We sell flat-packed dining furniture and have no piece that both shows crockery and hides the rest.
We need a display cabinet: glazed barn doors above, closed cupboards and drawers below.

1. Volume is 3,000 a year. It packs flat, with no piece longer than 1,500 mm. Two people build it at home with hand tools and never lift a built section heavier than 20 kg onto another.
2. Built and tied to the wall, it stays within 1,500 mm wide, 2,300 mm high and 450 mm out from the wall, and under 140 kg.
3. Every upper level takes crockery 180 mm across and 250 mm high. Part of the display stays open for daily use; the rest is behind glass that breaks safely. Each glazed compartment opens at least 300 mm wide.
4. Drawers take a 250 x 250 mm cutlery tray and open far enough to lift it straight out.
5. Each shelf and each drawer carries 8 kg, spread out; the worktop carries 35 kg. Shelves sag no more than 2 mm over the years.
6. A glazed door slides with 15 N or less and cannot jump off its gear. It withstands a 50 N push at its handle. Any door that swings withstands 50 N at its free edge, pushed past fully open.
7. With everything open, the cabinet must stay up when someone pulls it forward with 200 N at a height of 1.6 m. It has to tie to walls with skirting boards up to 20 mm thick.
8. Soft light falls on the back of the upper display at each shelf. Lamps draw under 3 W in all, no mains voltage enters the cabinet, and the switch is reached without moving anything.
9. It stands in dry, heated rooms.

# The design

**Three bays, two storeys**

The packing limit settles the first question. A cabinet near 2 m high with sides in one length needs boards of almost 2,000 mm, and 1,500 is the most I may pack. So I split it into a base 810 mm high and a hutch that stands on it, 2,010 mm in all. The longest pieces are then the two tops at 1,326 mm.

Shelf sag settles the number of bays. The hutch is 1,232 mm wide inside. Two bays would need shelves of about 605 mm. For an 18 mm MDF shelf 210 mm deep, with E = 2,200 MPa and 80 N spread out, 5FL³/384EI gives 1.0 mm at once, and about 3 mm if I allow three times for creep. That misses the 2 mm target. Three bays bring the widest shelf to 422 mm. Even at 100 N, which I use as the design load for shelves and drawers, it sags 0.44 mm at first and about 1.3 mm in time.

Three bays also suit the doors. Two glazed doors close the outer bays and the middle one stays open; to reach an outer bay, the user pushes its door across the middle. The alternative is two tracks, so that the doors pass each other. The second door would have to clear the first one's axle bolts, which puts it about 35 mm further forward, and all it would gain is having both outer bays open at once. One track it is.

The base follows the same division: a cupboard on each side and three drawers between, with partitions in line above and below so that load runs straight down. Two supports under the bottom carry that line to the floor. The base is 376 mm deep and the hutch 294 mm, which leaves a 91 mm ledge of worktop in front of the hutch posts.

The hutch shelves lie on supports that begin 20 mm behind their front edge. With nothing above it, an empty middle shelf would tip if about 41 N pressed on its very edge: 9.6 N of shelf x 85/20 mm. A child who gripped that edge could bring down the shelf and a light cup on it. So each hutch shelf gets two keepers: the same kind of support, turned over and pushed in above each rear corner after the shelf. No weight rests on a keeper to hold it in, so a drop of polyurethane glue, from a tube in the box, keeps it in its hole. The shelf then stays in for good, and a lamp is changed from behind, with the back unscrewed. For that, two people empty the cabinet, shut its doors and drawers, untie it and move it out from the wall; afterwards they tie it again before they fill it. With 200 N on the edge, the two together hold down (200 x 20 - 9.6 x 85)/165 = 19 N.

**Hanging the glass**

Each door is 398 x 1,035 mm, an 18 mm MDF frame round 4 mm toughened glass. The frame is about 2.4 kg, the pane 2.4 and the gear 0.6, so some 5.5 kg or 54 N. It hangs on two acetal wheels with a 44 mm tread, turning on 12 mm steel sleeves. With friction of 0.3 in the bore, the push is 54 x 0.3 x 6/22 = 4.4 N.

The wheels' 5 mm flanges straddle a 30 x 4 mm steel track. Under the track, a block on each strap leaves 1.5 mm, so it meets the track long before a flange can climb off. The block goes on after the door is hung, because hanging needs more lift than that. At the bottom, a fin on the worktop enters a groove in the door by 7 mm and keeps it from swinging.

Five M6 bolts hold the track to a header board. Tightened to 4 Nm, a bolt pulls 4/(0.2 x 0.006) = 3.3 kN. The 20 mm spacer that holds the track off has only about 80 mm² of end face, too little for MDF, so a 25 mm washer goes on each face of the header: 3,300/457 = 7 MPa. The axle bolts pass 3.5 mm in front of the header.

The door travels 346 mm before it meets the other door's rubber buffer. It still covers 36 mm of the bay, which leaves 349 mm clear.

**Posts that hide the sides**

I want broad posts at the front corners, 75 mm wide and 38 mm thick. Their inner edges stand 39 mm inside the cabinet sides, so a hinge plate has no side to sit on. A full-height batten behind each base post takes the plates, with two dowels at each end into bottom and top. With 50 N at the free edge of an open door, the lever to those dowels is about 435 mm, so 22 Nm on two pairs 36 mm apart, or roughly 300 N a dowel. I expect a dowel to take 500 N in MDF; that needs a test.

The drawers run on bought 300 mm full-extension runners that need 12.7 to 13.2 mm a side. The opening is 348 mm and the box 322, so they get 13.

**Wall and wiring**

Pulling with 200 N at 1.6 m is 320 Nm. At the wall holes, 2.04 m up, that is 157 N, or 78 N a bracket if the pull is central. I leave out the cabinet's own weight, which more than balances the open doors and loaded drawers. The bracket's weakest section is across its two slots: 78 x 30 mm on 31 x 2 mm is about 115 MPa, against a yield of 235 MPa for common mild steel. A pull at one post puts 157 x (480 + 615)/960 = 179 N on the nearer bracket, which makes 260 MPa. The bracket therefore has to be 3 mm thick, which brings this back to about 115 MPa; the model still has 2 mm. The slots let the bracket reach a wall 6 to 31 mm behind the cabinet. The first 6 mm is room for the supply leads, and the other 25 clears a skirting board.

Six 12 V lamps of 0.25 W clip to the rear edges of the hutch shelves. The supply plugs into a wall socket and a foot switch lies on the floor beside the cabinet.

**Making it**

At 3,000 a year, flat boards are cut and bored on a router without special tooling. They are MDF: 25 mm for tops and plinth, 18 for the body, 3 for backs and drawer bottoms. Posts and rear strips are cut from moulding, so they keep one section along their length. Where a piece can be turned over to serve both sides, I place its holes symmetrically.

The small parts justify tools. The 12,000 straps are stamped from 3 mm steel, 12,000 wheels and 6,000 guides are moulded in acetal, and the pulls are die-cast in zinc. The track is drilled flat bar, and the anti-lift blocks are cut from acetal bar. Hinges, runners, cams, dowels, glass, lamps, brackets and screws are bought, and the boards carry the bores those need.

**Building it**

The bottom comes first, then supports, partitions, sides, battens, posts and plinth. The backs slide down their grooves before the worktop closes them in. The hutch partitions are locked to the worktop. Sides, ceiling, header and track are joined as a frame of about 17 kg and lowered on. Posts, backs, top and brackets follow, then shelves and lamps with their leads. The keepers go in as soon as a hutch shelf lies in place. The wall comes next, before doors and drawers, so that nobody fits those to a cabinet that can still tip.

**Check against the brief**

1. Packing: met, 1,326 mm longest. Heaviest lift: met by estimate, 17 kg. Hand tools: met for the cabinet itself; the wall may need a power drill.
2. Size: met. It is 1,326 mm wide, 2,050 high over the brackets, and 402 from the wall with 20 mm skirting. Mass: met at the rated 114 kg; board weights could bring it to about 122, so it is to be weighed.
3. Crockery: met. The tightest level has 299 mm between boards, and the shelves have 198 mm in front of the lamp clips and at least 324 mm between the keepers. Opening: met, 349 mm. Open bay and toughened glass: met.
4. Tray: met. The box is 286 x 282 mm inside. With 300 mm of travel, a tray against the drawer front clears the worktop by 8 mm.
5. Shelf sag: met by calculation, 1.3 mm. Shelf load: met, on four supports rated 15 kg each. Worktop: met; 400 N in mid-bay bends it to about 1 MPa, and MDF of this thickness takes some 18. Drawers: to be tested, as their 3 mm bottoms may sag about 5 mm under 8 kg at first, and more with creep; 6 mm bottoms in wider grooves would cut that to an eighth.
6. Sliding force: to be tested; the wheel bores take 4.4 N by calculation, and rubbing at flanges and guide comes on top. Anti-jump: met, 1.5 mm against 5. Pushes of 50 N: to be tested.
7. Pull: met in the brackets by calculation for a central pull; missed at a post until they are 3 mm thick, and then to be tested off-centre; wall screws and plugs depend on the wall and are not supplied. Skirting: met, up to 25 mm.
8. Light: met, 1.5 W at 12 V, with the switch in reach beside the cabinet.
9. Dry room: met; MDF would not suit a damp one.

Two weak spots stay open. Untied, with everything open, the cabinet tips at about 8 degrees even when empty, so the ties are not optional; the instructions and a label on the cabinet must say so. Boards 0.2 mm off their thickness can take the runner gap just outside its range, so the partitions and drawer sides must be ordered to within 0.1 mm.

design.py (build123d, millimetres) builds the pieces and their assembly, and ends with product, the parts list, where each made piece names the folder of its shop programs. Its other words: bodies: what moves as one, the first standing still; joins: how the copies of a body hold; joints: a tree, each at 0 in the pose drawn; after: joints that move first; holds_by: the pair that keeps a setting, or hand, or load; stops: copies that meet at the end of a range; couples: gears, screws, belts and cables; cables: drawn only; order: each copy with the way it comes from, and how far; show: about six seconds of the product at work; comes_out: pulls right out; beside: lies by the product; carries: the load of its use; yearly: how many are made in a year; spec: the ratings, loads, sizes and flows of such a product. Part 1 of 2:

FILE: design.py
"""Flat-pack display cabinet: a base with two doors and three drawers, under a hutch with two glazed barn doors."""
from collections import namedtuple
from itertools import product as grid

from build123d import *


HALF_WIDTH, HEIGHT, BASE_HEIGHT = 663, 2010, 810
BASE_DEPTH, HUTCH_DEPTH = 376, 294
THICK, BOARD, THIN = 25, 18, 3
PLINTH_DEPTH, PLINTH_TOP = 368, 85
GLIDE_H, GLIDE_Y = 3, (-310, -45)
OPENING = 577  # to the inner edge of the front posts
POST_W, POST_R, STRIP_W = 75, 4, 85
POST_T = 38
BASE_FRONT, HUTCH_FRONT = -325, -247  # front edges of the sides
PARTITION_IN, CEILING_Z = 174, 1843
BACK_Y, REAR_Y = -20, -8  # face of the backs; the inner boards stop short of the wall for the leads
GROOVE_W, GROOVE_D, FIT, SLIP, PLAY = 3.4, 6, 0.5, 0.3, 1
BATTEN_W, DRIVER_HOLE = 60, 10
OUTER = OPENING + POST_W
SIDE_OUT = OUTER - BOARD
SIDE_IN = SIDE_OUT - BOARD
PARTITION_OUT = PARTITION_IN + BOARD
SIDE_X, PARTITION_X, BATTEN_X = SIDE_IN + BOARD / 2, PARTITION_IN + BOARD / 2, OPENING + BOARD / 2
BASE_UNDER, HUTCH_UNDER, BOTTOM_Z, LOFT_Z = BASE_HEIGHT - THICK, HEIGHT - THICK, PLINTH_TOP - BOARD, CEILING_Z + BOARD
BASE_MID, HUTCH_MID, PLINTH_MID = (PLINTH_TOP + BASE_UNDER) / 2, (BASE_HEIGHT + HUTCH_UNDER) / 2, (GLIDE_H + PLINTH_TOP) / 2
PLINTH_IN = THICK - PLINTH_DEPTH

# Cams, dowels and screws
CAM_D, CAM_DEPTH, CAM_REACH, BOLT_PILOT, BOLT_BORE = 15, 13.5, 34, 5, 8
DOWEL_D, DOWEL_L, FACE_DEPTH, EDGE_DEPTH = 8, 30, 12, 19
BASE_ROW, HUTCH_ROW = ((-44, -236), (-140, -300)), ((-60, -200), (-92, -168))  # cams, then dowels
BASE_POST_ROW, HUTCH_POST_ROW = ((-300, 300), (-268, 268)), ((-400, 0, 400), (-368, 368))
BATTEN_ROW, PLINTH_ROW, HEADER_ROW = ((-160, 160), (-300, 300)), ((-500, -90, 90, 500), (-300, 300)), ((92,), (28,))
HEADER_DOWELS, SUPPORT_DOWELS, BATTEN_DOWELS = (-405, -135, 135, 405), (-80, -280), (12, 48)
STRIP_SCREW_Y, PLINTH_SCREW_PITCH = -62, 100
BACK_SCREW_X, BACK_SCREW_Z = (90, 300, 510), (880, 1175, 1470, 1765)
Screw = namedtuple("Screw", "d length pilot clear")
FITTING_SCREW, RUNNER_SCREW = Screw(3.5, 16, 2.5, 4.2), Screw(4, 16, 2.8, 4.5)
STRIP_SCREW, BOARD_SCREW = Screw(4, 30, 2.8, 4.5), Screw(4, 40, 2.8, 4.5)
FLANGE_SCREW, FLANGE_HEAD = Screw(4, 16, 2.8, 4.5), (11, 2.5)

# Shelves
HUTCH_SHELF_Z, HUTCH_SHELF_Y, HUTCH_PIN_Y = (1112, 1429), (-240, -30), (-215, -55)
BASE_SHELF_Z, BASE_SHELF_Y, BASE_PIN_Y, PIN_PITCH = (310, 545), (-262, -22), (-239, -47), 32
PIN_D, PIN_DEPTH, PIN_DROP = 5, 10, 4.5  # 5 mm shelf pin
KEEPER_Y, KEEPER_Z = HUTCH_PIN_Y[1:], [z + BOARD + FIT + 2 * PIN_DROP for z in HUTCH_SHELF_Z]  # supports turned over, which hold the shelves down
PEG_D, PEG_H, PEG_OUT = 4, 6, 8  # the supports of the open bay have a peg that enters the shelf

# Hinged doors and drawers
FRONT_Y, FRONT_R, GAP, HINGE_GAP = -334, 2, 3, 4  # FRONT_Y is their rear face
DRAWER_HALF, DRAWER_H = 175, 229
FRONT_Z, DRAWER_PITCH = PLINTH_TOP + GAP, DRAWER_H + GAP
FRONT_TOP = FRONT_Z + 2 * DRAWER_PITCH + DRAWER_H
BUFFER_D, BUFFER_H, BUMPER_D, BUMPER_H = 10, 3, 12, 6
HINGE_Z, DOOR_SWING = (190, 680), 95
CUP_D, CUP_DEPTH, CUP_MID, CUP_SCREWS, CUP_OFFSET, FLANGE_T = 35, 11.5, 26.5, 48, 6, 1.2  # 35 mm concealed hinge
PLATE_SETBACK, PLATE_SCREWS, PLATE_T, PIVOT = 37, 32, 5, (-8.6, 0, 11.8)  # System 32 mounting plate
RUNNER_L, RUNNER_T, RUNNER_STEEL, RUNNER_HEAD = 300, 13, 1.2, 2  # 45 x 300 ball runner, which takes a gap of 12.7 to 13.2
FIXED_HOLES, MOVING_HOLES = (37, 165, 261), (35, 150, 265)
BOX_Z, BOX_H, BOX_FLOOR, BOX_RUNNER = FRONT_Z + 25, 150, 10, 75
BOX_ROW, BOX_SCREWS = ((110,), (46,)), (35, 115)
BOX_OUT = PARTITION_IN - RUNNER_T
BOX_IN, BOX_REAR = BOX_OUT - BOARD, FRONT_Y + RUNNER_L

# Pulls
PULL_DROP, PULL_H, PULL_T = 89, 45, 2.5  # PULL_DROP: from the top of a front to the pull's lower edge
FRAME_W, FRAME_BAR, EAR_SPAN, EAR_H, EAR_SCREWS, EAR_SCREW_Z = 105, 5, 132, 12, 118, 7
HOOD_W, HOOD_H, HOOD_OUT, HOOD_R, HOOD_WALL, DRAFT = 104, 22, 21, 11, 2, 3
GRIP_W, GRIP_H, GRIP_T, GRIP_Z = 25, 75, 3, 1280
GRIP_BOSS_D, GRIP_BOSS_H, GRIP_SCREWS, GRIP_THREAD, GRIP_TAP, GRIP_BORE = 9, 9, 48, 4, 8.2, 10

# Glazed doors, about their own middle
GLAZED_X, GLAZED_W, GLAZED_Z, GLAZED_H = 375, 398, 817, 1035
STILE_W, TOP_RAIL_H, BOTTOM_RAIL_H = 67, 100, 65
REBATE_W, REBATE_D, GLASS_T, GLASS_ROOM, STILE_DOWELS = 8, 10, 4, 2, (26, 54)
WINDOW_X, WINDOW_Z = GLAZED_W / 2 - STILE_W, (GLAZED_Z + BOTTOM_RAIL_H, GLAZED_Z + GLAZED_H - TOP_RAIL_H)
GLAZED_TRAVEL = 2 * GLAZED_X - GLAZED_W - BUMPER_H
GUIDE_X, GUIDE_L, GUIDE_T = 219, 40, 3
GUIDE_Y, GUIDE_SCREWS, FIN_T, FIN_H, SLOT_W, SLOT_D = (-6, 18), (24, 11), 3, 14, 4, 11

# Barn-door gear
TRACK_L, TRACK_H, TRACK_T, TRACK_Z, TRACK_PITCH = 1150, 30, 4, 1881, 270
TRACK_HOLE, SPACER_L, WASHER_D, WASHER_T = 6.6, 20, 25, 1.5
WHEEL_D, TREAD_D, WHEEL_W = 54, 44, 12
TREAD_W, HUB_D, HUB_W, WHEEL_BORE, WHEEL_WALL = 4.8, 18, 13, 12.3, 3
SLEEVE_D, SLEEVE_WALL, SLEEVE_L = 12, 1.5, 17.5  # runs through the strap's rear leg
STRAP_X, STRAP_W, STRAP_T, STRAP_R, STRAP_GAP = 143, 30, 3, 3, 14
STRAP_ABOVE, STRAP_BELOW, STRAP_TAIL = 38, 160, 15  # from the axle
STRAP_SCREWS, ANTI_LIFT = (79, 129), 59.5  # below the axle
BLOCK, BLOCK_THREAD = 12, 5  # anti-lift block, 0.5 over the door and 1.5 under the track
AXLE_HOLE, SLEEVE_HOLE, STRAP_HOLE, SLEEVE_NUT_HOLE = 9, 12.5, 5.5, 7.2
TRACK_OUT = TRACK_T + SPACER_L + WASHER_T
TRACK_Y, AXLE_Z = HUTCH_FRONT - TRACK_OUT, TRACK_Z + TRACK_H / 2 + TREAD_D / 2
GLAZED_Y = TRACK_Y + (TRACK_T - STRAP_GAP) / 2
GLAZED_REAR, GLAZED_MID = GLAZED_Y + BOARD, GLAZED_Y + BOARD / 2

# Lighting and wall ties
LAMP_L, LED_PITCH, LAMP_X = 65, 21, (-GLAZED_X, 0, GLAZED_X)
LEAD_HOLE, LEAD_Y, SOCKET_PITCH, DISTRIBUTOR_Y = 8, -4, 12, -50
CLIP_X, CLIP_D, CLIP_T, CLIP_REACH = -100, 3, 1.2, 9.5  # 3 mm P-clip
PEDAL_W, PEDAL_L, PEDAL_PIVOT, PEDAL_SWING, GLAND = 55, 70, (0, 28, 17), 6, (0, 43, 10)  # foot switch
BRACKET_X, BRACKET_W, BRACKET_LEG, BRACKET_H, BRACKET_T = 480, 40, 70, 40, 2
BRACKET_HOLE, BRACKET_SLOT = 36, 25  # the slots let the ties reach the wall past a skirting board
WALL_Y, WALL_HOLE, WALL_HOLE_Z = 6, 6, 31  # at their shortest the ties hold the cabinet off the wall, clear of the leads

L, R = SIDES = -1, 1
X, Y, Z = Vector(1, 0, 0), Vector(0, 1, 0), Vector(0, 0, 1)
ON, UNDER = (Align.CENTER, Align.CENTER, Align.MIN), (Align.CENTER, Align.CENTER, Align.MAX)
Board = namedtuple("Board", "size at")
Joint = namedtuple("Joint", "cams dowels")


def board(x, y, z):
    """Size and centre of the board that fills these spans."""
    low, high = Vector(*map(min, (x, y, z))), Vector(*map(max, (x, y, z)))
    return Board(tuple(high - low), Pos((low + high) / 2))


def pair(x, y, z):
    return {s: board([s * v for v in x], y, z) for s in SIDES}


def span(half):
    return -half, half


def seats(xs, ys, zs, out, across=None):
    """Places on a grid, with their z axis along out."""
    return [Location(Plane(point, x_dir=across, z_dir=out)) for point in grid(xs, ys, zs)]


def joint(start, along, into, face, row):
    """A butt joint: its seats look into the edge of one board, their x axis to the face that holds the cams."""
    return Joint(*[[Location(Plane(Vector(start) + along * u, face, into)) for u in places] for places in row])


def each(places, offsets):
    return [place * offset for place in places for offset in offsets]


def both(table):
    return table[L] + table[R]


# Boards of the base
BASE_TOP = board(span(HALF_WIDTH), (-BASE_DEPTH, 0), (BASE_UNDER, BASE_HEIGHT))
BOTTOM = board(span(SIDE_IN), (PLINTH_IN, REAR_Y), (BOTTOM_Z, PLINTH_TOP))
SUPPORT = pair((PARTITION_IN, PARTITION_OUT), (PLINTH_IN + PLAY, REAR_Y), (GLIDE_H, BOTTOM_Z))  # under the partitions
PLINTH_FRONT = board(span(SIDE_OUT + THICK), (-PLINTH_DEPTH, PLINTH_IN), (GLIDE_H, PLINTH_TOP))
PLINTH_SIDE = pair((SIDE_OUT, SIDE_OUT + THICK), (PLINTH_IN, 0), (GLIDE_H, PLINTH_TOP))
BASE_SIDE = pair((SIDE_IN, SIDE_OUT), (BASE_FRONT, 0), (GLIDE_H, BASE_UNDER))
BASE_PARTITION = pair((PARTITION_IN, PARTITION_OUT), (FRONT_Y + BUFFER_H, REAR_Y), (PLINTH_TOP, BASE_UNDER))
BASE_POST = pair((OPENING, OUTER), (BASE_FRONT - POST_T, BASE_FRONT), (PLINTH_TOP, BASE_UNDER))
BASE_STRIP = pair((SIDE_OUT, OUTER), (-STRIP_W, 0), (PLINTH_TOP, BASE_UNDER))
BATTEN = pair((OPENING, OPENING + BOARD), (BASE_FRONT, BASE_FRONT + BATTEN_W), (PLINTH_TOP, BASE_UNDER))
TUCK, BACK = GROOVE_D - FIT, (BACK_Y, BACK_Y + THIN)
OUTER_BACK, MIDDLE_BACK = (PARTITION_OUT - TUCK, SIDE_IN + TUCK), span(PARTITION_IN + TUCK)
BASE_BACK = pair(OUTER_BACK, BACK, (PLINTH_TOP - GROOVE_D, BASE_UNDER + TUCK))
BASE_MIDDLE_BACK = board(MIDDLE_BACK, BACK, (PLINTH_TOP - GROOVE_D, BASE_UNDER + TUCK))
BASE_SHELF = pair((PARTITION_OUT + PLAY, SIDE_IN - PLAY), BASE_SHELF_Y, (0, BOARD))
DOOR = pair((DRAWER_HALF + GAP, OPENING - HINGE_GAP), (FRONT_Y - BOARD, FRONT_Y), (FRONT_Z, FRONT_TOP))

# Boards of the lowest drawer
DRAWER_FRONT = board(span(DRAWER_HALF), (FRONT_Y - BOARD, FRONT_Y), (FRONT_Z, FRONT_Z + DRAWER_H))
DRAWER_SIDE = pair((BOX_IN, BOX_OUT), (FRONT_Y, BOX_REAR), (BOX_Z, BOX_Z + BOX_H))
DRAWER_BACK = board(span(BOX_IN), (BOX_REAR - BOARD, BOX_REAR), (BOX_Z, BOX_Z + BOX_H))
DRAWER_BOTTOM = board(span(BOX_IN + TUCK), (FRONT_Y - TUCK, BOX_REAR - BOARD + TUCK), (BOX_Z + BOX_FLOOR, BOX_Z + BOX_FLOOR + THIN))
DRAWERS = [Pos(0, 0, k * DRAWER_PITCH) for k in range(3)]

# Boards of the hutch
HUTCH_TOP = board(span(HALF_WIDTH), (-HUTCH_DEPTH, 0), (HUTCH_UNDER, HEIGHT))
CEILING = board(span(SIDE_IN), (HUTCH_FRONT, BACK_Y), (CEILING_Z, LOFT_Z))
HEADER = board(span(SIDE_IN), (HUTCH_FRONT, HUTCH_FRONT + BOARD), (LOFT_Z, HUTCH_UNDER))
HUTCH_SIDE = pair((SIDE_IN, SIDE_OUT), (HUTCH_FRONT, BACK_Y), (BASE_HEIGHT, HUTCH_UNDER))
HUTCH_PARTITION = pair((PARTITION_IN, PARTITION_OUT), (HUTCH_FRONT, BACK_Y), (BASE_HEIGHT, CEILING_Z))
HUTCH_POST = pair((OPENING, OUTER), (HUTCH_FRONT - POST_T, HUTCH_FRONT), (BASE_HEIGHT, HUTCH_UNDER))
HUTCH_STRIP = pair((SIDE_OUT, OUTER), (-STRIP_W, 0), (BASE_HEIGHT, HUTCH_UNDER))
SEAM = FLANGE_SCREW.clear / 2  # the backs stand in the base top's groove and are screwed on; they meet on the partitions
HUTCH_BACK = pair((PARTITION_X + SEAM, SIDE_OUT - PLAY), BACK, (BASE_HEIGHT - GROOVE_D, LOFT_Z))
HUTCH_MIDDLE_BACK = board(span(PARTITION_X - SEAM), BACK, (BASE_HEIGHT - GROOVE_D, LOFT_Z))
HUTCH_SHELF = pair((PARTITION_OUT + PLAY, SIDE_IN - PLAY), HUTCH_SHELF_Y, (0, BOARD))
MIDDLE_SHELF = board(span(PARTITION_IN - PLAY), HUTCH_SHELF_Y, (0, BOARD))

# Boards of a glazed door
TOP_RAIL = board(span(GLAZED_W / 2), (GLAZED_Y, GLAZED_REAR), (WINDOW_Z[1], GLAZED_Z + GLAZED_H))
BOTTOM_RAIL = board(span(GLAZED_W / 2), (GLAZED_Y, GLAZED_REAR), (GLAZED_Z, WINDOW_Z[0]))
STILE = pair((WINDOW_X, GLAZED_W / 2), (GLAZED_Y, GLAZED_REAR), WINDOW_Z)
BEAD_Y, LAP = (GLAZED_REAR - REBATE_D + GLASS_T, GLAZED_REAR), REBATE_W - GLASS_ROOM
PANE = board(span(WINDOW_X + LAP), (GLAZED_REAR - REBATE_D, BEAD_Y[0]), (WINDOW_Z[0] - LAP, WINDOW_Z[1] + LAP))
LONG_BEAD = pair((WINDOW_X, WINDOW_X + REBATE_W), BEAD_Y, WINDOW_Z)
SHORT_BEADS = [board(span(WINDOW_X + REBATE_W), BEAD_Y, (z, z + s * REBATE_W)) for s, z in zip(SIDES, WINDOW_Z)]
GLAZED = {s: Pos(s * GLAZED_X, 0, 0) for s in SIDES}

# Butt joints
JOINTS = {
    ("plinth", 0): joint((0, PLINTH_IN, BOTTOM_Z + BOARD / 2), X, Y, -Z, PLINTH_ROW),
    ("header foot", 0): joint((0, HUTCH_FRONT + BOARD / 2, LOFT_Z), X, Z, Y, ((), HEADER_DOWELS)),
}
for s in SIDES:
    JOINTS |= {
        ("support", s): joint((s * PARTITION_X, 0, BOTTOM_Z), Y, -Z, X, ((), SUPPORT_DOWELS)),
        ("plinth corner", s): joint((s * (SIDE_OUT + THICK / 2), PLINTH_IN, 0), Z, Y, X, ((), (PLINTH_MID,))),
        ("bottom end", s): joint((s * SIDE_IN, 0, BOTTOM_Z + BOARD / 2), Y, -s * X, -Z, BASE_ROW),
        ("base partition foot", s): joint((s * PARTITION_X, 0, PLINTH_TOP), Y, Z, s * X, BASE_ROW),
        ("base partition head", s): joint((s * PARTITION_X, 0, BASE_UNDER), Y, -Z, s * X, BASE_ROW),
        ("base side head", s): joint((s * SIDE_X, 0, BASE_UNDER), Y, -Z, -s * X, BASE_ROW),
        ("base post", s): joint((s * SIDE_X, BASE_FRONT, BASE_MID), Z, Y, -s * X, BASE_POST_ROW),
        ("batten", s): joint((s * BATTEN_X, BASE_FRONT, BASE_MID), Z, Y, -s * X, BATTEN_ROW),
        ("batten foot", s): joint((s * BATTEN_X, BASE_FRONT, PLINTH_TOP), Y, Z, X, ((), BATTEN_DOWELS)),
        ("batten head", s): joint((s * BATTEN_X, BASE_FRONT, BASE_UNDER), Y, -Z, X, ((), BATTEN_DOWELS)),
        ("hutch partition foot", s): joint((s * PARTITION_X, 0, BASE_HEIGHT), Y, Z, s * X, HUTCH_ROW),
        ("hutch partition head", s): joint((s * PARTITION_X, 0, CEILING_Z), Y, -Z, s * X, HUTCH_ROW),
        ("hutch side foot", s): joint((s * SIDE_X, 0, BASE_HEIGHT), Y, Z, -s * X, HUTCH_ROW),
        ("hutch side head", s): joint((s * SIDE_X, 0, HUTCH_UNDER), Y, -Z, -s * X, HUTCH_ROW),
        ("ceiling end", s): joint((s * SIDE_IN, 0, CEILING_Z + BOARD / 2), Y, -s * X, Z, HUTCH_ROW),
        ("header end", s): joint((s * SIDE_IN, HUTCH_FRONT + BOARD / 2, LOFT_Z), Z, -s * X, Y, HEADER_ROW),
        ("hutch post", s): joint((s * SIDE_X, HUTCH_FRONT, HUTCH_MID), Z, Y, -s * X, HUTCH_POST_ROW),
    }
BOX_JOINT = {s: joint((s * (BOX_IN + BOARD / 2), FRONT_Y, BOX_Z), Z, Y, -s * X, BOX_ROW) for s in SIDES}
STILE_FOOT = {s: joint((s * WINDOW_X, GLAZED_MID, WINDOW_Z[0]), s * X, Z, Y, ((), STILE_DOWELS)) for s in SIDES}
STILE_HEAD = {s: joint((s * WINDOW_X, GLAZED_MID, WINDOW_Z[1]), s * X, -Z, Y, ((), STILE_DOWELS)) for s in SIDES}

# Seats of the fittings and of their screws
PLINTH_SCREWS = {s: seats([s * SIDE_IN], [PLINTH_IN / 2 + k * PLINTH_SCREW_PITCH for k in (-1, 0, 1)], [PLINTH_MID], -s * X) for s in SIDES}
BASE_STRIP_SCREWS = {s: seats([s * SIDE_IN], [STRIP_SCREW_Y], [BASE_MID + z for z in (0, *BASE_POST_ROW[0])], -s * X) for s in SIDES}
HUTCH_STRIP_SCREWS = {s: seats([s * SIDE_IN], [STRIP_SCREW_Y], [HUTCH_MID + z for z in HUTCH_POST_ROW[0]], -s * X) for s in SIDES}
BACK_SCREWS = seats(span(SIDE_X), [BACK[1]], BACK_SCREW_Z, Y) + seats([s * x for s in SIDES for x in BACK_SCREW_X], [BACK[1]], [CEILING_Z + BOARD / 2], Y)
SEAM_SCREWS = seats(span(PARTITION_X), [BACK[1]], BACK_SCREW_Z, Y)
GLIDES = seats(span(SIDE_X), [PLINTH_IN - THICK / 2, GLIDE_Y[1]], [GLIDE_H], -Z) + seats(span(PARTITION_X), GLIDE_Y, [GLIDE_H], -Z)
HINGES = {s: seats([s * OPENING], [FRONT_Y], HINGE_Z, -s * X, Y) for s in SIDES}
CUP_SEAT = Pos(0, 0, CUP_MID) * Rot(0, 90, 0)
CUP_HOLES = [Pos(FLANGE_T + 0.6, y, CUP_MID + CUP_OFFSET) * Rot(0, 90, 0) for y in span(CUP_SCREWS / 2)]
PLATE_HOLES = [Pos(PLATE_SETBACK, y, PLATE_T) for y in span(PLATE_SCREWS / 2)]
RUNNER = {s: seats([s * PARTITION_IN], [FRONT_Y + BUFFER_H], [BOX_Z + BOX_RUNNER], -s * X, -Y)[0] for s in SIDES}
FIXED_SEATS = [Pos(-x, 0, RUNNER_HEAD) for x in FIXED_HOLES]
MOVING_SEATS = [Pos(-x, 0, RUNNER_T - RUNNER_HEAD) * Rot(180, 0, 0) for x in MOVING_HOLES]
BOX_BACK_SCREWS = {s: seats([s * BOX_OUT], [BOX_REAR - BOARD / 2], [BOX_Z + z for z in BOX_SCREWS], s * X) for s in SIDES}
DOOR_PULL = {s: seats([DOOR[s].at.position.X], [FRONT_Y - BOARD], [FRONT_TOP - PULL_DROP], -Y, X)[0] for s in SIDES}
DRAWER_PULL = seats([0], [FRONT_Y - BOARD], [FRONT_Z + DRAWER_H - PULL_DROP], -Y, X)[0]
EAR_HOLES = [Pos(x, EAR_SCREW_Z, PULL_T) for x in span(EAR_SCREWS / 2)]
GRIP = {s: seats([STILE[s].at.position.X], [GLAZED_Y], [GRIP_Z], -Y, X)[0] for s in SIDES}

GRIP_HOLES = [Pos(0, y, -BOARD) * Rot(180, 0, 0) for y in span(GRIP_SCREWS / 2)]
STRAPS = seats(span(STRAP_X), [GLAZED_Y], [AXLE_Z], -Y, X)
SLEEVE_NUTS = each(STRAPS, [Pos(0, -z, -BOARD) * Rot(180, 0, 0) for z in STRAP_SCREWS])
TRACK_BOLTS = seats([k * TRACK_PITCH for k in range(-2, 3)], [TRACK_Y], [TRACK_Z], -Y, X)
GUIDES = seats(span(GUIDE_X), [GLAZED_MID], [BASE_HEIGHT], Z, X)
GUIDE_HOLES = [Pos(x, GUIDE_SCREWS[1], GUIDE_T) for x in span(GUIDE_SCREWS[0] / 2)]
LAMPS = {x: seats([x], [HUTCH_SHELF_Y[1]], [z + BOARD / 2 for z in HUTCH_SHELF_Z], Z, X) for x in LAMP_X}

BRACKET = {s: Pos(s * BRACKET_X, WALL_Y, HEIGHT) for s in SIDES}
BRACKET_SEATS = [Pos(x, -BRACKET_HOLE, BRACKET_T) for x in span(BRACKET_W / 4)]
CLIPS = seats([-PARTITION_X], [REAR_Y], [PLINTH_MID], Y, -Z) + seats([CLIP_X], [DISTRIBUTOR_Y], [LOFT_Z], Z, -Y)
CLIP_SEAT, CLIP_EYE = Pos(CLIP_REACH, 0, 2 * CLIP_T), Pos(0, 0, CLIP_D / 2 + CLIP_T)
PEG_SEAT = Pos(0, PIN_DROP, PEG_OUT) * Rot(90, 0, 0)


def pins(x, out, ys, shelves, rows=(0,)):
    return seats([x], ys, [z - PIN_DROP + k * PIN_PITCH for z in shelves for k in rows], out * X, out * Y)


# Features shared by the boards
def bore(places, d, depth):
    if places:
        with Locations(*places):
            Hole(d / 2, depth)


def pilots(places, screw):
    bore(places, screw.pilot, screw.length + 1)


def countersinks(places, screw, depth=BOARD):
    with Locations(*places):
        CounterSinkHole(screw.clear / 2, screw.d, depth, 90)


def cam_seat(seat):
    return seat * Location(Plane((BOARD / 2, 0, CAM_REACH), -Z, X))


def edge_bores(*joints):
    """In the board that butts with its edge: dowel holes, bolt holes and cam pockets."""
    bore([seat for j in joints for seat in j.dowels], DOWEL_D, EDGE_DEPTH)
    bore([seat for j in joints for seat in j.cams], BOLT_BORE, CAM_REACH)
    bore([cam_seat(seat) for j in joints for seat in j.cams], CAM_D, CAM_DEPTH)


def face_bores(*joints):
    """In the board that it butts against: dowel holes, and pilots for the bolts."""
    bore([seat for j in joints for seat in j.dowels], DOWEL_D, FACE_DEPTH)
    bore([seat for j in joints for seat in j.cams], BOLT_PILOT, FACE_DEPTH)


def joints(*names, side=None):
    return [j for (name, s), j in JOINTS.items() if name in names and side in (s, None)]


def groove(middle, along, out, length, width=GROOVE_W, depth=GROOVE_D):
    with BuildPart() as cut:
        with BuildSketch(Plane(middle, along, out)):
            SlotCenterToCenter(length, width)
        extrude(amount=-depth)
    add(cut.part, mode=Mode.SUBTRACT)


GROOVE_Y, FLOOR_Z = BACK_Y + GROOVE_W / 2, BOX_Z + BOX_FLOOR + GROOVE_W / 2


# Base. Each board has its origin at its centre; its holes are placed by the cabinet's sizes.
def make_base_top():
    with BuildPart() as top:
        Box(*BASE_TOP.size)
        with Locations(BASE_TOP.at.inverse()):
            face_bores(*joints("base side head", "base partition head", "batten head", "hutch side foot", "hutch partition foot"))
            pilots(each(GUIDES, GUIDE_HOLES), FITTING_SCREW)
            groove((0, GROOVE_Y, BASE_UNDER), X, -Z, 2 * SIDE_X)
            groove((0, GROOVE_Y, BASE_HEIGHT), X, Z, 2 * SIDE_OUT)
    return top.part


def make_bottom():
    with BuildPart() as bottom:
        Box(*BOTTOM.size)
        with Locations(BOTTOM.at.inverse()):
            edge_bores(*joints("bottom end", "plinth"))
            face_bores(*joints("base partition foot", "batten foot", "support"))
            groove((0, GROOVE_Y, PLINTH_TOP), X, Z, 2 * SIDE_X)
    return bottom.part


def make_centre_support():
    with BuildPart() as support:
        Box(*SUPPORT[L].size)
        with Locations(SUPPORT[L].at.inverse()):
            edge_bores(JOINTS["support", L])
            pilots(GLIDES, FITTING_SCREW)
            pilots([CLIPS[0] * CLIP_SEAT], FLANGE_SCREW)
    return support.part


def make_plinth_front():
    with BuildPart() as plinth:
        Box(*PLINTH_FRONT.size)
        with Locations(PLINTH_FRONT.at.inverse()):
            face_bores(*joints("plinth", "plinth corner"))
            pilots(GLIDES, FITTING_SCREW)
    return plinth.part


def make_plinth_side():
    with BuildPart() as plinth:
        Box(*PLINTH_SIDE[R].size)
        with Locations(PLINTH_SIDE[R].at.inverse(), Rot(180, 0, 0) * PLINTH_SIDE[R].at.inverse()):  # fits either way round
            edge_bores(JOINTS["plinth corner", R])
            pilots(PLINTH_SCREWS[R], BOARD_SCREW)
    return plinth.part


def make_base_side(s):
    with BuildPart() as side:
        Box(*BASE_SIDE[s].size)
        with Locations(BASE_SIDE[s].at.inverse()):
            edge_bores(*joints("base side head", "base post", side=s))
            face_bores(JOINTS["bottom end", s])
            bore(pins(s * SIDE_IN, -s, BASE_PIN_Y, BASE_SHELF_Z, (-1, 0, 1)), PIN_D, PIN_DEPTH)
            countersinks(PLINTH_SCREWS[s] + BASE_STRIP_SCREWS[s], BOARD_SCREW)
            pilots(GLIDES, FITTING_SCREW)
            groove((s * SIDE_IN, GROOVE_Y, BASE_MID), Z, -s * X, HEIGHT)
    return side.part


def make_base_partition(s):
    with BuildPart() as partition:
        Box(*BASE_PARTITION[s].size)
        with Locations(BASE_PARTITION[s].at.inverse()):
            edge_bores(*joints("base partition foot", "base partition head", side=s))
            bore(pins(s * PARTITION_OUT, s, BASE_PIN_Y, BASE_SHELF_Z, (-1, 0, 1)), PIN_D, PIN_DEPTH)
            pilots(each(DRAWERS, each([RUNNER[s]], FIXED_SEATS)), RUNNER_SCREW)
            groove((s * PARTITION_IN, GROOVE_Y, BASE_MID), Z, -s * X, HEIGHT)
            groove((s * PARTITION_OUT, GROOVE_Y, BASE_MID), Z, s * X, HEIGHT)
    return partition.part


def make_post(blank, *held):
    with BuildPart() as post:
        Box(*blank.size)
        fillet(post.edges().filter_by(Axis.Z), POST_R)
        with Locations(blank.at.inverse()):
            face_bores(*joints(*held, side=R))
    return post.part


def make_base_post():
    return make_post(BASE_POST[R], "base post", "batten")


def make_hutch_post():
    return make_post(HUTCH_POST[R], "hutch post")


def make_rear_strip(blank, screws):
    with BuildPart() as strip:
        Box(*blank.size)
        fillet(strip.edges().filter_by(Axis.Z), POST_R)
        with Locations(blank.at.inverse()):
            pilots(screws, STRIP_SCREW)
    return strip.part


def make_base_rear_strip():
    return make_rear_strip(BASE_STRIP[R], BASE_STRIP_SCREWS[R])


def make_hutch_rear_strip():
    return make_rear_strip(HUTCH_STRIP[R], HUTCH_STRIP_SCREWS[R])


def make_hinge_batten():
    with BuildPart() as batten:
        Box(*BATTEN[R].size)
        with Locations(BATTEN[R].at.inverse()):
            edge_bores(*joints("batten", "batten foot", "batten head", side=R))
            pilots(each(HINGES[R], PLATE_HOLES), FITTING_SCREW)
            bore([Pos(OPENING - SIDE_IN, 0, 0) * cam_seat(seat) for seat in JOINTS["base post", R].cams], DRIVER_HOLE, BOARD)  # to the post's cams
    return batten.part


def make_plain(blank):
    """Shelves, base backs, drawer bottoms, panes and glazing beads."""
    with BuildPart() as plain:
        Box(*blank.size)
    return plain.part


def make_door(s):
    with BuildPart() as door:
        Box(*DOOR[s].size)
        fillet(door.edges().group_by(Axis.Y)[0], FRONT_R)
        with Locations(DOOR[s].at.inverse()):
            bore(each(HINGES[s], [CUP_SEAT]), CUP_D, CUP_DEPTH + 1)
            pilots(each(HINGES[s], CUP_HOLES) + each([DOOR_PULL[s]], EAR_HOLES), FITTING_SCREW)
    return door.part


# Drawer
def make_drawer_front():
    with BuildPart() as front:
        Box(*DRAWER_FRONT.size)
        fillet(front.edges().group_by(Axis.Y)[0], FRONT_R)
        with Locations(DRAWER_FRONT.at.inverse()):
            face_bores(*BOX_JOINT.values())
            pilots(each([DRAWER_PULL], EAR_HOLES), FITTING_SCREW)
            groove((0, FRONT_Y, FLOOR_Z), X, Y, 2 * (BOX_IN + GROOVE_D))
    return front.part


def make_drawer_side(s):
    with BuildPart() as side:
        Box(*DRAWER_SIDE[s].size)
        with Locations(DRAWER_SIDE[s].at.inverse()):
            edge_bores(BOX_JOINT[s])
            pilots(each([RUNNER[s]], MOVING_SEATS), RUNNER_SCREW)
            countersinks(BOX_BACK_SCREWS[s], BOARD_SCREW)
            groove((s * BOX_IN, 0, FLOOR_Z), Y, -s * X, 2 * BASE_DEPTH)
    return side.part


def make_drawer_back():
    with BuildPart() as back:
        Box(*DRAWER_BACK.size)
        with Locations(DRAWER_BACK.at.inverse()):
            pilots(both(BOX_BACK_SCREWS), BOARD_SCREW)
            groove((0, BOX_REAR - BOARD, FLOOR_Z), X, -Y, 2 * BOX_OUT)
    return back.part


# Hutch
def make_hutch_top():
    with BuildPart() as top:
        Box(*HUTCH_TOP.size)
        with Locations(HUTCH_TOP.at.inverse()):
            face_bores(*joints("hutch side head"))
            pilots(each(BRACKET.values(), BRACKET_SEATS), FLANGE_SCREW)
    return top.part


def make_ceiling():
    with BuildPart() as ceiling:
        Box(*CEILING.size)
        with Locations(CEILING.at.inverse()):
            edge_bores(*joints("ceiling end"))
            face_bores(*joints("hutch partition head", "header foot"))
            pilots([*BACK_SCREWS, CLIPS[1] * CLIP_SEAT], FLANGE_SCREW)
    return ceiling.part


def make_header():
    with BuildPart() as header:
        Box(*HEADER.size)
        with Locations(HEADER.at.inverse()):
            edge_bores(*joints("header end", "header foot"))
            bore(TRACK_BOLTS, TRACK_HOLE, TRACK_OUT + BOARD)
    return header.part


def make_hutch_side(s):
    with BuildPart() as side:
        Box(*HUTCH_SIDE[s].size)
        with Locations(HUTCH_SIDE[s].at.inverse()):
            edge_bores(*joints("hutch side foot", "hutch side head", "hutch post", side=s))
            face_bores(*joints("ceiling end", "header end", side=s))
            bore(pins(s * SIDE_IN, -s, HUTCH_PIN_Y, HUTCH_SHELF_Z), PIN_D, PIN_DEPTH)
            bore(pins(s * SIDE_IN, -s, KEEPER_Y, KEEPER_Z), PIN_D, PIN_DEPTH)
            countersinks(HUTCH_STRIP_SCREWS[s], STRIP_SCREW)
            pilots(BACK_SCREWS, FLANGE_SCREW)
    return side.part


def make_hutch_partition(s):
    with BuildPart() as partition:
        Box(*HUTCH_PARTITION[s].size)
        with Locations(HUTCH_PARTITION[s].at.inverse()):
            edge_bores(*joints("hutch partition foot", "hutch partition head", side=s))
            bore(pins(s * PARTITION_OUT, s, HUTCH_PIN_Y, HUTCH_SHELF_Z), PIN_D, BOARD)
            bore(pins(s * PARTITION_OUT, s, KEEPER_Y, KEEPER_Z), PIN_D, BOARD)
            pilots(SEAM_SCREWS, FLANGE_SCREW)
    return partition.part


def make_hutch_back(s):
    """The back of the left bay, the middle one (0) or the right."""
    blank = HUTCH_BACK[s] if s else HUTCH_MIDDLE_BACK
    with BuildPart() as back:
        Box(*blank.size)
        with Locations(blank.at.inverse()):
            bore(each(LAMPS[s * GLAZED_X], [Rot(90, 0, 0)]), LEAD_HOLE, BOARD)
            bore(BACK_SCREWS, FLANGE_SCREW.clear, THIN)
    return back.part


def make_middle_shelf():
    with BuildPart() as shelf:
        Box(*MIDDLE_SHELF.size)
        with Locations(MIDDLE_SHELF.at.inverse()):
            for s in SIDES:
                bore(each(pins(s * PARTITION_IN, -s, HUTCH_PIN_Y, [0]), [PEG_SEAT]), PIN_D, PIN_DEPTH)
    return shelf.part


# Glazed door
def make_top_rail():
    with BuildPart() as rail:
        Box(*TOP_RAIL.size)
        with Locations(TOP_RAIL.at.inverse()):
            face_bores(*STILE_HEAD.values())
            bore(SLEEVE_NUTS, SLEEVE_NUT_HOLE, BOARD)
            groove((0, GLAZED_REAR, WINDOW_Z[1]), X, Y, 2 * (WINDOW_X + REBATE_W), 2 * REBATE_W, REBATE_D)
    return rail.part


def make_bottom_rail():
    with BuildPart() as rail:
        Box(*BOTTOM_RAIL.size)
        with Locations(BOTTOM_RAIL.at.inverse()):
            face_bores(*STILE_FOOT.values())
            groove((0, GLAZED_REAR, WINDOW_Z[0]), X, Y, 2 * (WINDOW_X + REBATE_W), 2 * REBATE_W, REBATE_D)
            groove((0, GLAZED_MID, GLAZED_Z), X, -Z, GLAZED_W, SLOT_W, SLOT_D)  # runs over the guide's fin
    return rail.part


def make_stile(s, pull=False):
    with BuildPart() as stile:
        Box(*STILE[s].size)
        with Locations(STILE[s].at.inverse()):
            edge_bores(STILE_FOOT[s], STILE_HEAD[s])
            groove((s * WINDOW_X, GLAZED_REAR, HUTCH_MID), Z, Y, HEIGHT, 2 * REBATE_W, REBATE_D)
            bore(each([GRIP[s]], GRIP_HOLES) if pull else [], GRIP_THREAD + 0.5, BOARD)
    return stile.part


# Barn-door gear
def make_track():
    with BuildPart() as track:
        Box(TRACK_L, TRACK_H, TRACK_T, align=UNDER)
        with GridLocations(TRACK_PITCH, 0, len(TRACK_BOLTS), 1):
            Hole(TRACK_HOLE / 2)
    return track.part

def make_strap():
    """Origin on the axle, at the face that lies on the door."""
    with BuildPart() as strap:
        with BuildSketch(Plane.YZ) as section:
            inside, rear = STRAP_ABOVE - STRAP_T, -STRAP_GAP - STRAP_T
            Polygon((-STRAP_BELOW, 0), (inside, 0), (inside, -STRAP_GAP), (-STRAP_TAIL, -STRAP_GAP), (-STRAP_TAIL, rear),
                    (STRAP_ABOVE, rear), (STRAP_ABOVE, STRAP_T), (-STRAP_BELOW, STRAP_T), align=None)
            fillet([v for v in section.vertices() if abs(v.X - inside) < 0.01], STRAP_R)
            fillet(section.vertices().group_by(Axis.X)[-1], STRAP_R + STRAP_T)
        extrude(amount=STRAP_W / 2, both=True)
        Hole(AXLE_HOLE / 2)
        bore([Pos(0, 0, rear)], SLEEVE_HOLE, STRAP_T)
        with Locations(*[(0, -z) for z in (ANTI_LIFT, *STRAP_SCREWS)]):
            Hole(STRAP_HOLE / 2)
    return strap.part

def make_wheel():
    """Grooved for the track and cored from both faces."""
    bore_r, hub, tread, rim = WHEEL_BORE / 2, HUB_D / 2, TREAD_D / 2, WHEEL_D / 2
    with BuildPart() as wheel:
        with BuildSketch(Plane.XZ) as section:
            Polygon((bore_r, 0), (tread, 0), (tread, TREAD_W / 2), (rim, TREAD_W / 2 + 0.5), (rim, WHEEL_W / 2),
                    (tread - WHEEL_WALL + 0.2, WHEEL_W / 2), (tread - WHEEL_WALL, WHEEL_WALL / 2), (hub + 0.2, WHEEL_WALL / 2),
                    (hub, HUB_W / 2), (bore_r + 0.06, HUB_W / 2), align=None)
            fillet([v for v in section.vertices() if abs(v.Y - WHEEL_WALL / 2) < 0.01], 1)
            fillet([v for v in section.vertices() if abs(v.Y - TREAD_W / 2) < 0.01], 0.4)
            mirror(about=Plane.XZ)
        revolve(axis=Axis.Z)
    return wheel.part


def make_axle_sleeve():
    with BuildPart() as sleeve:
        Cylinder(SLEEVE_D / 2, SLEEVE_L)
        Hole(SLEEVE_D / 2 - SLEEVE_WALL)
    return sleeve.part


def make_anti_lift_block():
    """As wide as the strap, so that finger and thumb line it up; the door's top edge keeps it from turning."""
    with BuildPart() as block:
        Box(STRAP_W, BLOCK, BLOCK, align=UNDER)
        Hole(BLOCK_THREAD / 2)
    return block.part


def make_guide():
    with BuildPart() as guide:
        with BuildSketch():
            with Locations((0, sum(GUIDE_Y) / 2)):
                RectangleRounded(GUIDE_L, GUIDE_Y[1] - GUIDE_Y[0], 2)
        extrude(amount=GUIDE_T, taper=2)
        with BuildSketch(Plane.XY.offset(GUIDE_T)):
            SlotOverall(GUIDE_L - 3, FIN_T)
        extrude(amount=FIN_H - GUIDE_T, taper=1)
        fillet(guide.faces().filter_by(Plane.XY).sort_by(Axis.Z)[1].inner_wires()[0].edges(), 0.8)
        countersinks(GUIDE_HOLES, FITTING_SCREW, GUIDE_T)
    return guide.part


# Pulls
def make_hood(inset=0):
    """The solid of the cup pull's hood, or with an inset its hollow; it runs on past the open lower edge."""
    with BuildPart() as hood:
        with BuildSketch():
            RectangleRounded(HOOD_W - 2 * inset, 2 * (HOOD_H - inset), HOOD_R + 2 - inset)
        extrude(amount=HOOD_OUT - inset, taper=DRAFT)
        fillet(hood.edges().group_by(Axis.Z)[-1], HOOD_R - inset)
        split(bisect_by=Plane.XZ.rotated((-DRAFT, 0, 0)), keep=Keep.BOTTOM)
    return hood.part


def make_cup_pull():
    """Origin at the middle of its lower edge, on the face of the front."""
    with BuildPart() as pull:
        with BuildSketch() as plate:
            Polygon((0, 0), (EAR_SPAN / 2, 0), (EAR_SPAN / 2, EAR_H), (FRAME_W / 2, HOOD_H + 3), (FRAME_W / 2, PULL_H), (0, PULL_H), align=None)
            mirror(about=Plane.YZ)
            fillet([v for v in plate.vertices() if abs(v.X) > 1], 3)
            with Locations((0, (HOOD_H + 1 + PULL_H - FRAME_BAR) / 2)):  # window of the label frame
                RectangleRounded(FRAME_W - 2 * FRAME_BAR, PULL_H - FRAME_BAR - HOOD_H - 1, 1, mode=Mode.SUBTRACT)
        extrude(amount=PULL_T, taper=DRAFT)
        add(make_hood())
        add(make_hood(HOOD_WALL), mode=Mode.SUBTRACT)
        countersinks(EAR_HOLES, FITTING_SCREW, PULL_T)
    return pull.part


def make_grip(tapped=True):
    """The sliding door's pull: a plate on two bosses, which stand on z = 0."""
    with BuildPart() as grip:
        with BuildSketch(Plane.XY.offset(GRIP_BOSS_H)):
            RectangleRounded(GRIP_W, GRIP_H, 1)
        extrude(amount=GRIP_T, taper=DRAFT)
        with BuildSketch(Plane.XY.offset(GRIP_BOSS_H)):
            Rectangle(2.5, GRIP_SCREWS)
            with GridLocations(0, GRIP_SCREWS, 1, 2):
                Circle(GRIP_BOSS_D / 2)
        extrude(amount=-GRIP_BOSS_H, taper=2)
        fillet(grip.faces().filter_by(Plane.XY).sort_by(Axis.Z)[1].inner_wires()[0].edges(), 0.5)
        if tapped:
            with GridLocations(0, GRIP_SCREWS, 1, 2):
                Hole(GRIP_THREAD / 2, GRIP_TAP)
                Hole(3.3 / 2, GRIP_BORE)
    return grip.part


# Bought parts
def turned(*outline):
    with BuildSketch(Plane.XZ) as section:
        Polygon(*outline, align=None)
    revolve(section.sketch.faces(), axis=Axis.Z)


def cross_recess(z, size):
    with Locations((0, 0, z)):
        Box(size, size / 5, size * 0.6, mode=Mode.SUBTRACT)
        Box(size / 5, size, size * 0.6, mode=Mode.SUBTRACT)


def hexagon(flats, z, height, mode=Mode.ADD):
    with BuildSketch(Plane.XY.offset(z)) as outline:
        RegularPolygon(flats / 2, 6, major_radius=False)
    extrude(outline.sketch, height, mode=mode)


def make_wood_screw(size):
    d, length = size.d, size.length
    with BuildPart() as screw:
        turned((0, 0), (d, 0), (d / 2, -d / 2), (d / 2, 1.2 * d - length), (0.15, -length), (0, -length))
        cross_recess(0, d)
    return screw.part


def make_hex_bolt(d, length, flats, head):
    with BuildPart() as bolt:
        hexagon(flats, 0, head)
        Cylinder(d / 2, length, align=UNDER)
    return bolt.part


def make_round_head_screw(d, length, head_d, head_h, key=None):
    with BuildPart() as screw:
        Cylinder(head_d / 2, head_h, align=ON)
        fillet(screw.edges().group_by(Axis.Z)[-1], 0.8 * head_h)
        Cylinder(d / 2, length, align=UNDER)
        hexagon(key, head_h, -2, Mode.SUBTRACT) if key else cross_recess(head_h, d)
    return screw.part


def make_nut(d, flats, height, collar):
    with BuildPart() as nut:
        hexagon(flats, 0, height)
        Cylinder(0.45 * flats, height + collar, align=ON)
        Hole(d / 2)
    return nut.part


def make_ring(inside, outside, length):
    with BuildPart() as ring:
        Cylinder(outside / 2, length, align=ON)
        Hole(inside / 2)
    return ring.part


def make_sleeve_nut():
    with BuildPart() as nut:
        turned((0, 1.8), (6, 1.8), (7, 0.8), (7, 0), (3.5, 0), (3.5, -12), (2.5, -12), (2.5, -2.7), (0, -2.7))
        hexagon(4, 1.8, -3.5, Mode.SUBTRACT)
    return nut.part


def make_dowel():
    with BuildPart() as dowel:
        with Locations((0, 0, PLAY - FACE_DEPTH)):
            Cylinder(DOWEL_D / 2, DOWEL_L, align=ON)
        chamfer(dowel.edges().filter_by(GeomType.CIRCLE), 1)
    return dowel.part


def make_cam_bolt():
    with BuildPart() as bolt:
        turned((0, -11), (3.1, -11), (3.1, 0), (3.75, 0), (3.75, 1.5), (3, 1.5), (3, 25), (2, 26), (2, 30.8), (3.4, 30.8), (3.4, 32.4), (0, 32.4))
    return bolt.part


def make_cam():
    """Its mouth is at +x; half a turn brings the thick wall of its off-centre track behind the bolt's head."""
    with BuildPart() as cam:
        Cylinder((CAM_D - SLIP) / 2, 13, align=UNDER)
        with Locations((1.1, 0, -3)):
            Cylinder(5, 10, align=UNDER, mode=Mode.SUBTRACT)
        with Locations((CAM_D / 2, 0, -5.3)):
            Box(CAM_D, 7.4, 8, align=UNDER, mode=Mode.SUBTRACT)
        with BuildSketch(Plane.XZ):
            with Locations((6, -BOARD / 2)):
                Rectangle(7, 4.6)
        revolve(axis=Axis.Z, revolution_arc=250, mode=Mode.SUBTRACT)  # slot for the bolt's neck
        cross_recess(0, 7.5)
    return cam.part


def make_shelf_support(pegged=False):
    with BuildPart() as support:
        with BuildSketch(Plane.YZ):
            Polygon((PIN_DROP, 0), (PIN_DROP, 12), (PIN_DROP - 2, 12), (-2, 2), (-7.5, 2), (-7.5, 0), align=None)
        extrude(amount=5, both=True)
        Cylinder(PIN_D / 2, 8, align=UNDER)
        if pegged:
            with Locations(PEG_SEAT):
                Cylinder(PEG_D / 2, PEG_H, align=UNDER)
    return support.part


def make_buffer(d, height):
    with BuildPart() as buffer:
        Cone(0.42 * d, d / 2, height, align=UNDER)
    return buffer.part


def make_glide():
    with BuildPart() as glide:
        turned((0, GLIDE_H), (7, GLIDE_H), (8, 0), (1.75, 0), (1.75, -12), (0, -16))
        cross_recess(GLIDE_H, FITTING_SCREW.d)
    return glide.part


def make_hinge_plate():
    with BuildPart() as plate:
        with BuildSketch():
            with Locations((PLATE_SETBACK, 0)):
                SlotOverall(PLATE_SCREWS + 14, 14, rotation=90)
                Rectangle(38, 16)
        extrude(amount=PLATE_T)
        countersinks(PLATE_HOLES, FITTING_SCREW, PLATE_T)
    return plate.part


def make_hinge_arm():
    x, _, z = PIVOT
    with BuildPart() as arm:
        with Locations((PLATE_SETBACK - 3, 0, PLATE_T)):
            Box(46, 13, 10, align=ON)
        with BuildSketch(Plane.XZ):
            Polygon((x - 2.1, z), (x - 0.6, z), (x - 0.6, z + 11), (3, z + 11), (12, 8), (12, 15), (5, z + 16), (x - 2.1, z + 16), align=None)
            with Locations((x, z)):
                Circle(1.5)
                Circle(1.03, mode=Mode.SUBTRACT)
        extrude(amount=3.8, both=True)
    return arm.part


def make_hinge_cup():
    with BuildPart() as cup:
        with BuildSketch(Plane.YZ):
            with Locations((0, CUP_MID)):
                Circle(CUP_D / 2 + FLANGE_T)
            with Locations((0, CUP_MID + CUP_OFFSET)):
                SlotOverall(62, 13)
        extrude(amount=FLANGE_T)
        with Locations(CUP_SEAT):
            Cylinder((CUP_D - SLIP) / 2, CUP_DEPTH, align=UNDER)
            Hole(CUP_D / 2 - 0.7, CUP_DEPTH - 0.5)
        countersinks(CUP_HOLES, FITTING_SCREW, 2)
        with Locations(Location(PIVOT, (90, 0, 0))):
            Cylinder(1, 14.8)
    return cup.part


def channel(height, web, lip, start=0):
    way = 1 if lip > web else -1
    add(Solid.make_box(RUNNER_L - start, height, abs(lip - web)).moved(Pos(start - RUNNER_L, -height / 2, min(web, lip))))
    with Locations((-RUNNER_L / 2, 0, (web + lip) / 2 + way * RUNNER_STEEL)):
        Box(RUNNER_L, height - 7.4, abs(lip - web), mode=Mode.SUBTRACT)


def make_runner_outer():
    with BuildPart() as rail:
        channel(45, 0, 10.9)
        with Locations((-2, 10, 0)):  # stop tab
            Box(4, 6, 3.2, align=ON)
        countersinks(FIXED_SEATS, RUNNER_SCREW, 3)
    return rail.part


def make_runner_middle():
    with BuildPart() as rail:
        channel(37.5, 3.4, 11.3, 3)
        with Locations((-6 - RUNNER_L / 2, 10, 3.4)):  # stop tab
            Box(4, 6, 2, align=UNDER)
        bore(FIXED_SEATS, 10, 5)
    return rail.part


def make_runner_inner():
    with BuildPart() as rail:
        channel(30, RUNNER_T, 5.2, 3)
        countersinks(MOVING_SEATS, RUNNER_SCREW, 3)
    return rail.part


def make_wall_bracket():
    """The slotted leg lies on the hutch top; the other stands against the wall, which is drilled through its hole."""
    with BuildPart() as bracket:
        with BuildSketch(Plane.YZ):
            Rectangle(BRACKET_LEG, BRACKET_T, align=(Align.MAX, Align.MIN))
            Rectangle(BRACKET_T, BRACKET_H, align=(Align.MAX, Align.MIN))
        extrude(amount=BRACKET_W / 2, both=True)
        for seat in BRACKET_SEATS:
            groove(seat.position - Y * BRACKET_SLOT / 2, Y, Z, BRACKET_SLOT, FLANGE_SCREW.clear, BRACKET_T)
        bore(seats([0], [0], [WALL_HOLE_Z], Y), WALL_HOLE, BRACKET_T)
    return bracket.part


def make_lamp():
    """A clip over the shelf's rear edge, with three LEDs that shine up and down the back."""
    with BuildPart() as lamp:
        with Locations((0, -2, 0)):
            Box(LAMP_L, 20, BOARD + 2.4)
        with Locations((0, -10, 0)):
            Box(LAMP_L, 20, BOARD, mode=Mode.SUBTRACT)
        with Locations((0, 4, 0)), GridLocations(LED_PITCH, 0, 3, 1):
            Cylinder(2.5, BOARD + 6)
    return lamp.part


def make_distributor():
    with BuildPart() as box:
        Box(7 * SOCKET_PITCH, 24, 14, align=ON)
        fillet(box.edges().filter_by(Axis.Z), 3)
    return box.part


def make_cable_clip():
    with BuildPart() as clip:
        with BuildSketch(Plane.XZ):
            Rectangle(CLIP_REACH + 5, 2 * CLIP_T, align=Align.MIN)
            with Locations((0, CLIP_EYE.position.Z)):
                Circle(CLIP_D / 2 + CLIP_T)
                Circle(CLIP_D / 2, mode=Mode.SUBTRACT)
        extrude(amount=5, both=True)
        bore([CLIP_SEAT], 4.4, 2 * CLIP_T)
    return clip.part


def make_foot_switch():
    with BuildPart() as body:
        Box(PEDAL_W, 94, 3, align=ON)
        fillet(body.edges().filter_by(Axis.Z), 6)
        with Locations((0, 1, 0)):  # the switch's housing, under the pedal
            Box(PEDAL_W - 7, PEDAL_L - 8, 14, align=ON)
        with Locations(PEDAL_PIVOT):
            Box(PEDAL_W - 16, 7, 6.4)
            Cylinder(2, PEDAL_W - 1, rotation=(0, 90, 0))
        with Locations(Location(GLAND, (90, 0, 0))):
            Cylinder(5.5, 16, align=ON)
    return body.part


def make_switch_pedal():
    with BuildPart() as pedal:
        with Locations((0, 0, 10)):
            Box(PEDAL_W, PEDAL_L, 15, align=ON)
            fillet(pedal.edges().filter_by(Axis.Z), 5)
            fillet(pedal.edges().group_by(Axis.Z)[-1], 2)
            with Locations((0, 2.5, 0)):
                Box(PEDAL_W - 5, PEDAL_L, 11, align=ON, mode=Mode.SUBTRACT)
        with Locations(Location(PEDAL_PIVOT, (0, 90, 0))):
            Hole(2.1)
    return pedal.part


def make_power_supply():
    with BuildPart() as supply:
        Box(40, 62, 28, align=ON)
        fillet(supply.edges().filter_by(Axis.Z), 6)
        with BuildSketch():  # Europlug
            SlotOverall(35, 13.6)
        extrude(amount=-17)
        with GridLocations(18.6, 0, 2, 1):
            Cylinder(2, 36, align=UNDER)
    return supply.part


# Places of the copies
def turned_over(blanks):
    """One piece serves both sides: on the left it lies the other way up."""
    return [blanks[L].at * Rot(0, 180, 0), blanks[R].at]


def at_heights(blanks, heights):
    return [Pos(0, 0, z) * blank.at for blank in blanks for z in heights]


CAMS = [seat for j in JOINTS.values() for seat in j.cams]
DOWELS = [seat for j in JOINTS.values() for seat in j.dowels]
BOX_CAMS = each(DRAWERS, BOX_JOINT[L].cams + BOX_JOINT[R].cams)
BOX_DOWELS = each(DRAWERS, BOX_JOINT[L].dowels + BOX_JOINT[R].dowels)
FRAME_DOWELS = each(GLAZED.values(), [seat for end in (STILE_FOOT, STILE_HEAD) for s in SIDES for seat in end[s].dowels])
RUNNERS = each(DRAWERS, RUNNER.values())
HANGERS = each(GLAZED.values(), STRAPS)
PULLS = each(DRAWERS, [DRAWER_PULL]) + list(DOOR_PULL.values())
GRIPS = [GLAZED[s] * GRIP[s] for s in SIDES]
BAYS = [(-SIDE_IN, -PARTITION_OUT), (PARTITION_OUT, SIDE_IN), (-PARTITION_IN, PARTITION_IN)]
SHELVES = [(bay, BASE_PIN_Y, z) for bay in BAYS[:2] for z in BASE_SHELF_Z] + [(bay, HUTCH_PIN_Y, z) for bay in BAYS for z in HUTCH_SHELF_Z]
SUPPORTS = [pin for bay, ys, z in SHELVES for x, out in zip(bay, (1, -1)) for pin in pins(x, out, ys, [z])]
KEEPERS = [pin * Rot(0, 0, 180) for bay in BAYS for z in KEEPER_Z for x, out in zip(bay, (1, -1)) for pin in pins(x, out, KEEPER_Y, [z])]
ALL_LAMPS = [lamp for x in (-GLAZED_X, GLAZED_X, 0) for lamp in LAMPS[x]]
DOOR_BUFFERS = seats(span(PARTITION_X + 3), [FRONT_Y + BUFFER_H], HINGE_Z, Y)
END_BUFFERS = [seat for s in SIDES for seat in seats([s * OPENING], [GLAZED_MID], [sum(WINDOW_Z) / 2 + z for z in span(400)], s * X)]
BUMPERS = seats([GLAZED_X - GLAZED_W / 2], [GLAZED_MID], [rail.at.position.Z for rail in (TOP_RAIL, BOTTOM_RAIL)], X)  # between the glazed doors
DISTRIBUTOR = Pos(0, DISTRIBUTOR_Y, LOFT_Z)
SWITCH = Pos(-712, -175, 0)  # on the floor beside the cabinet
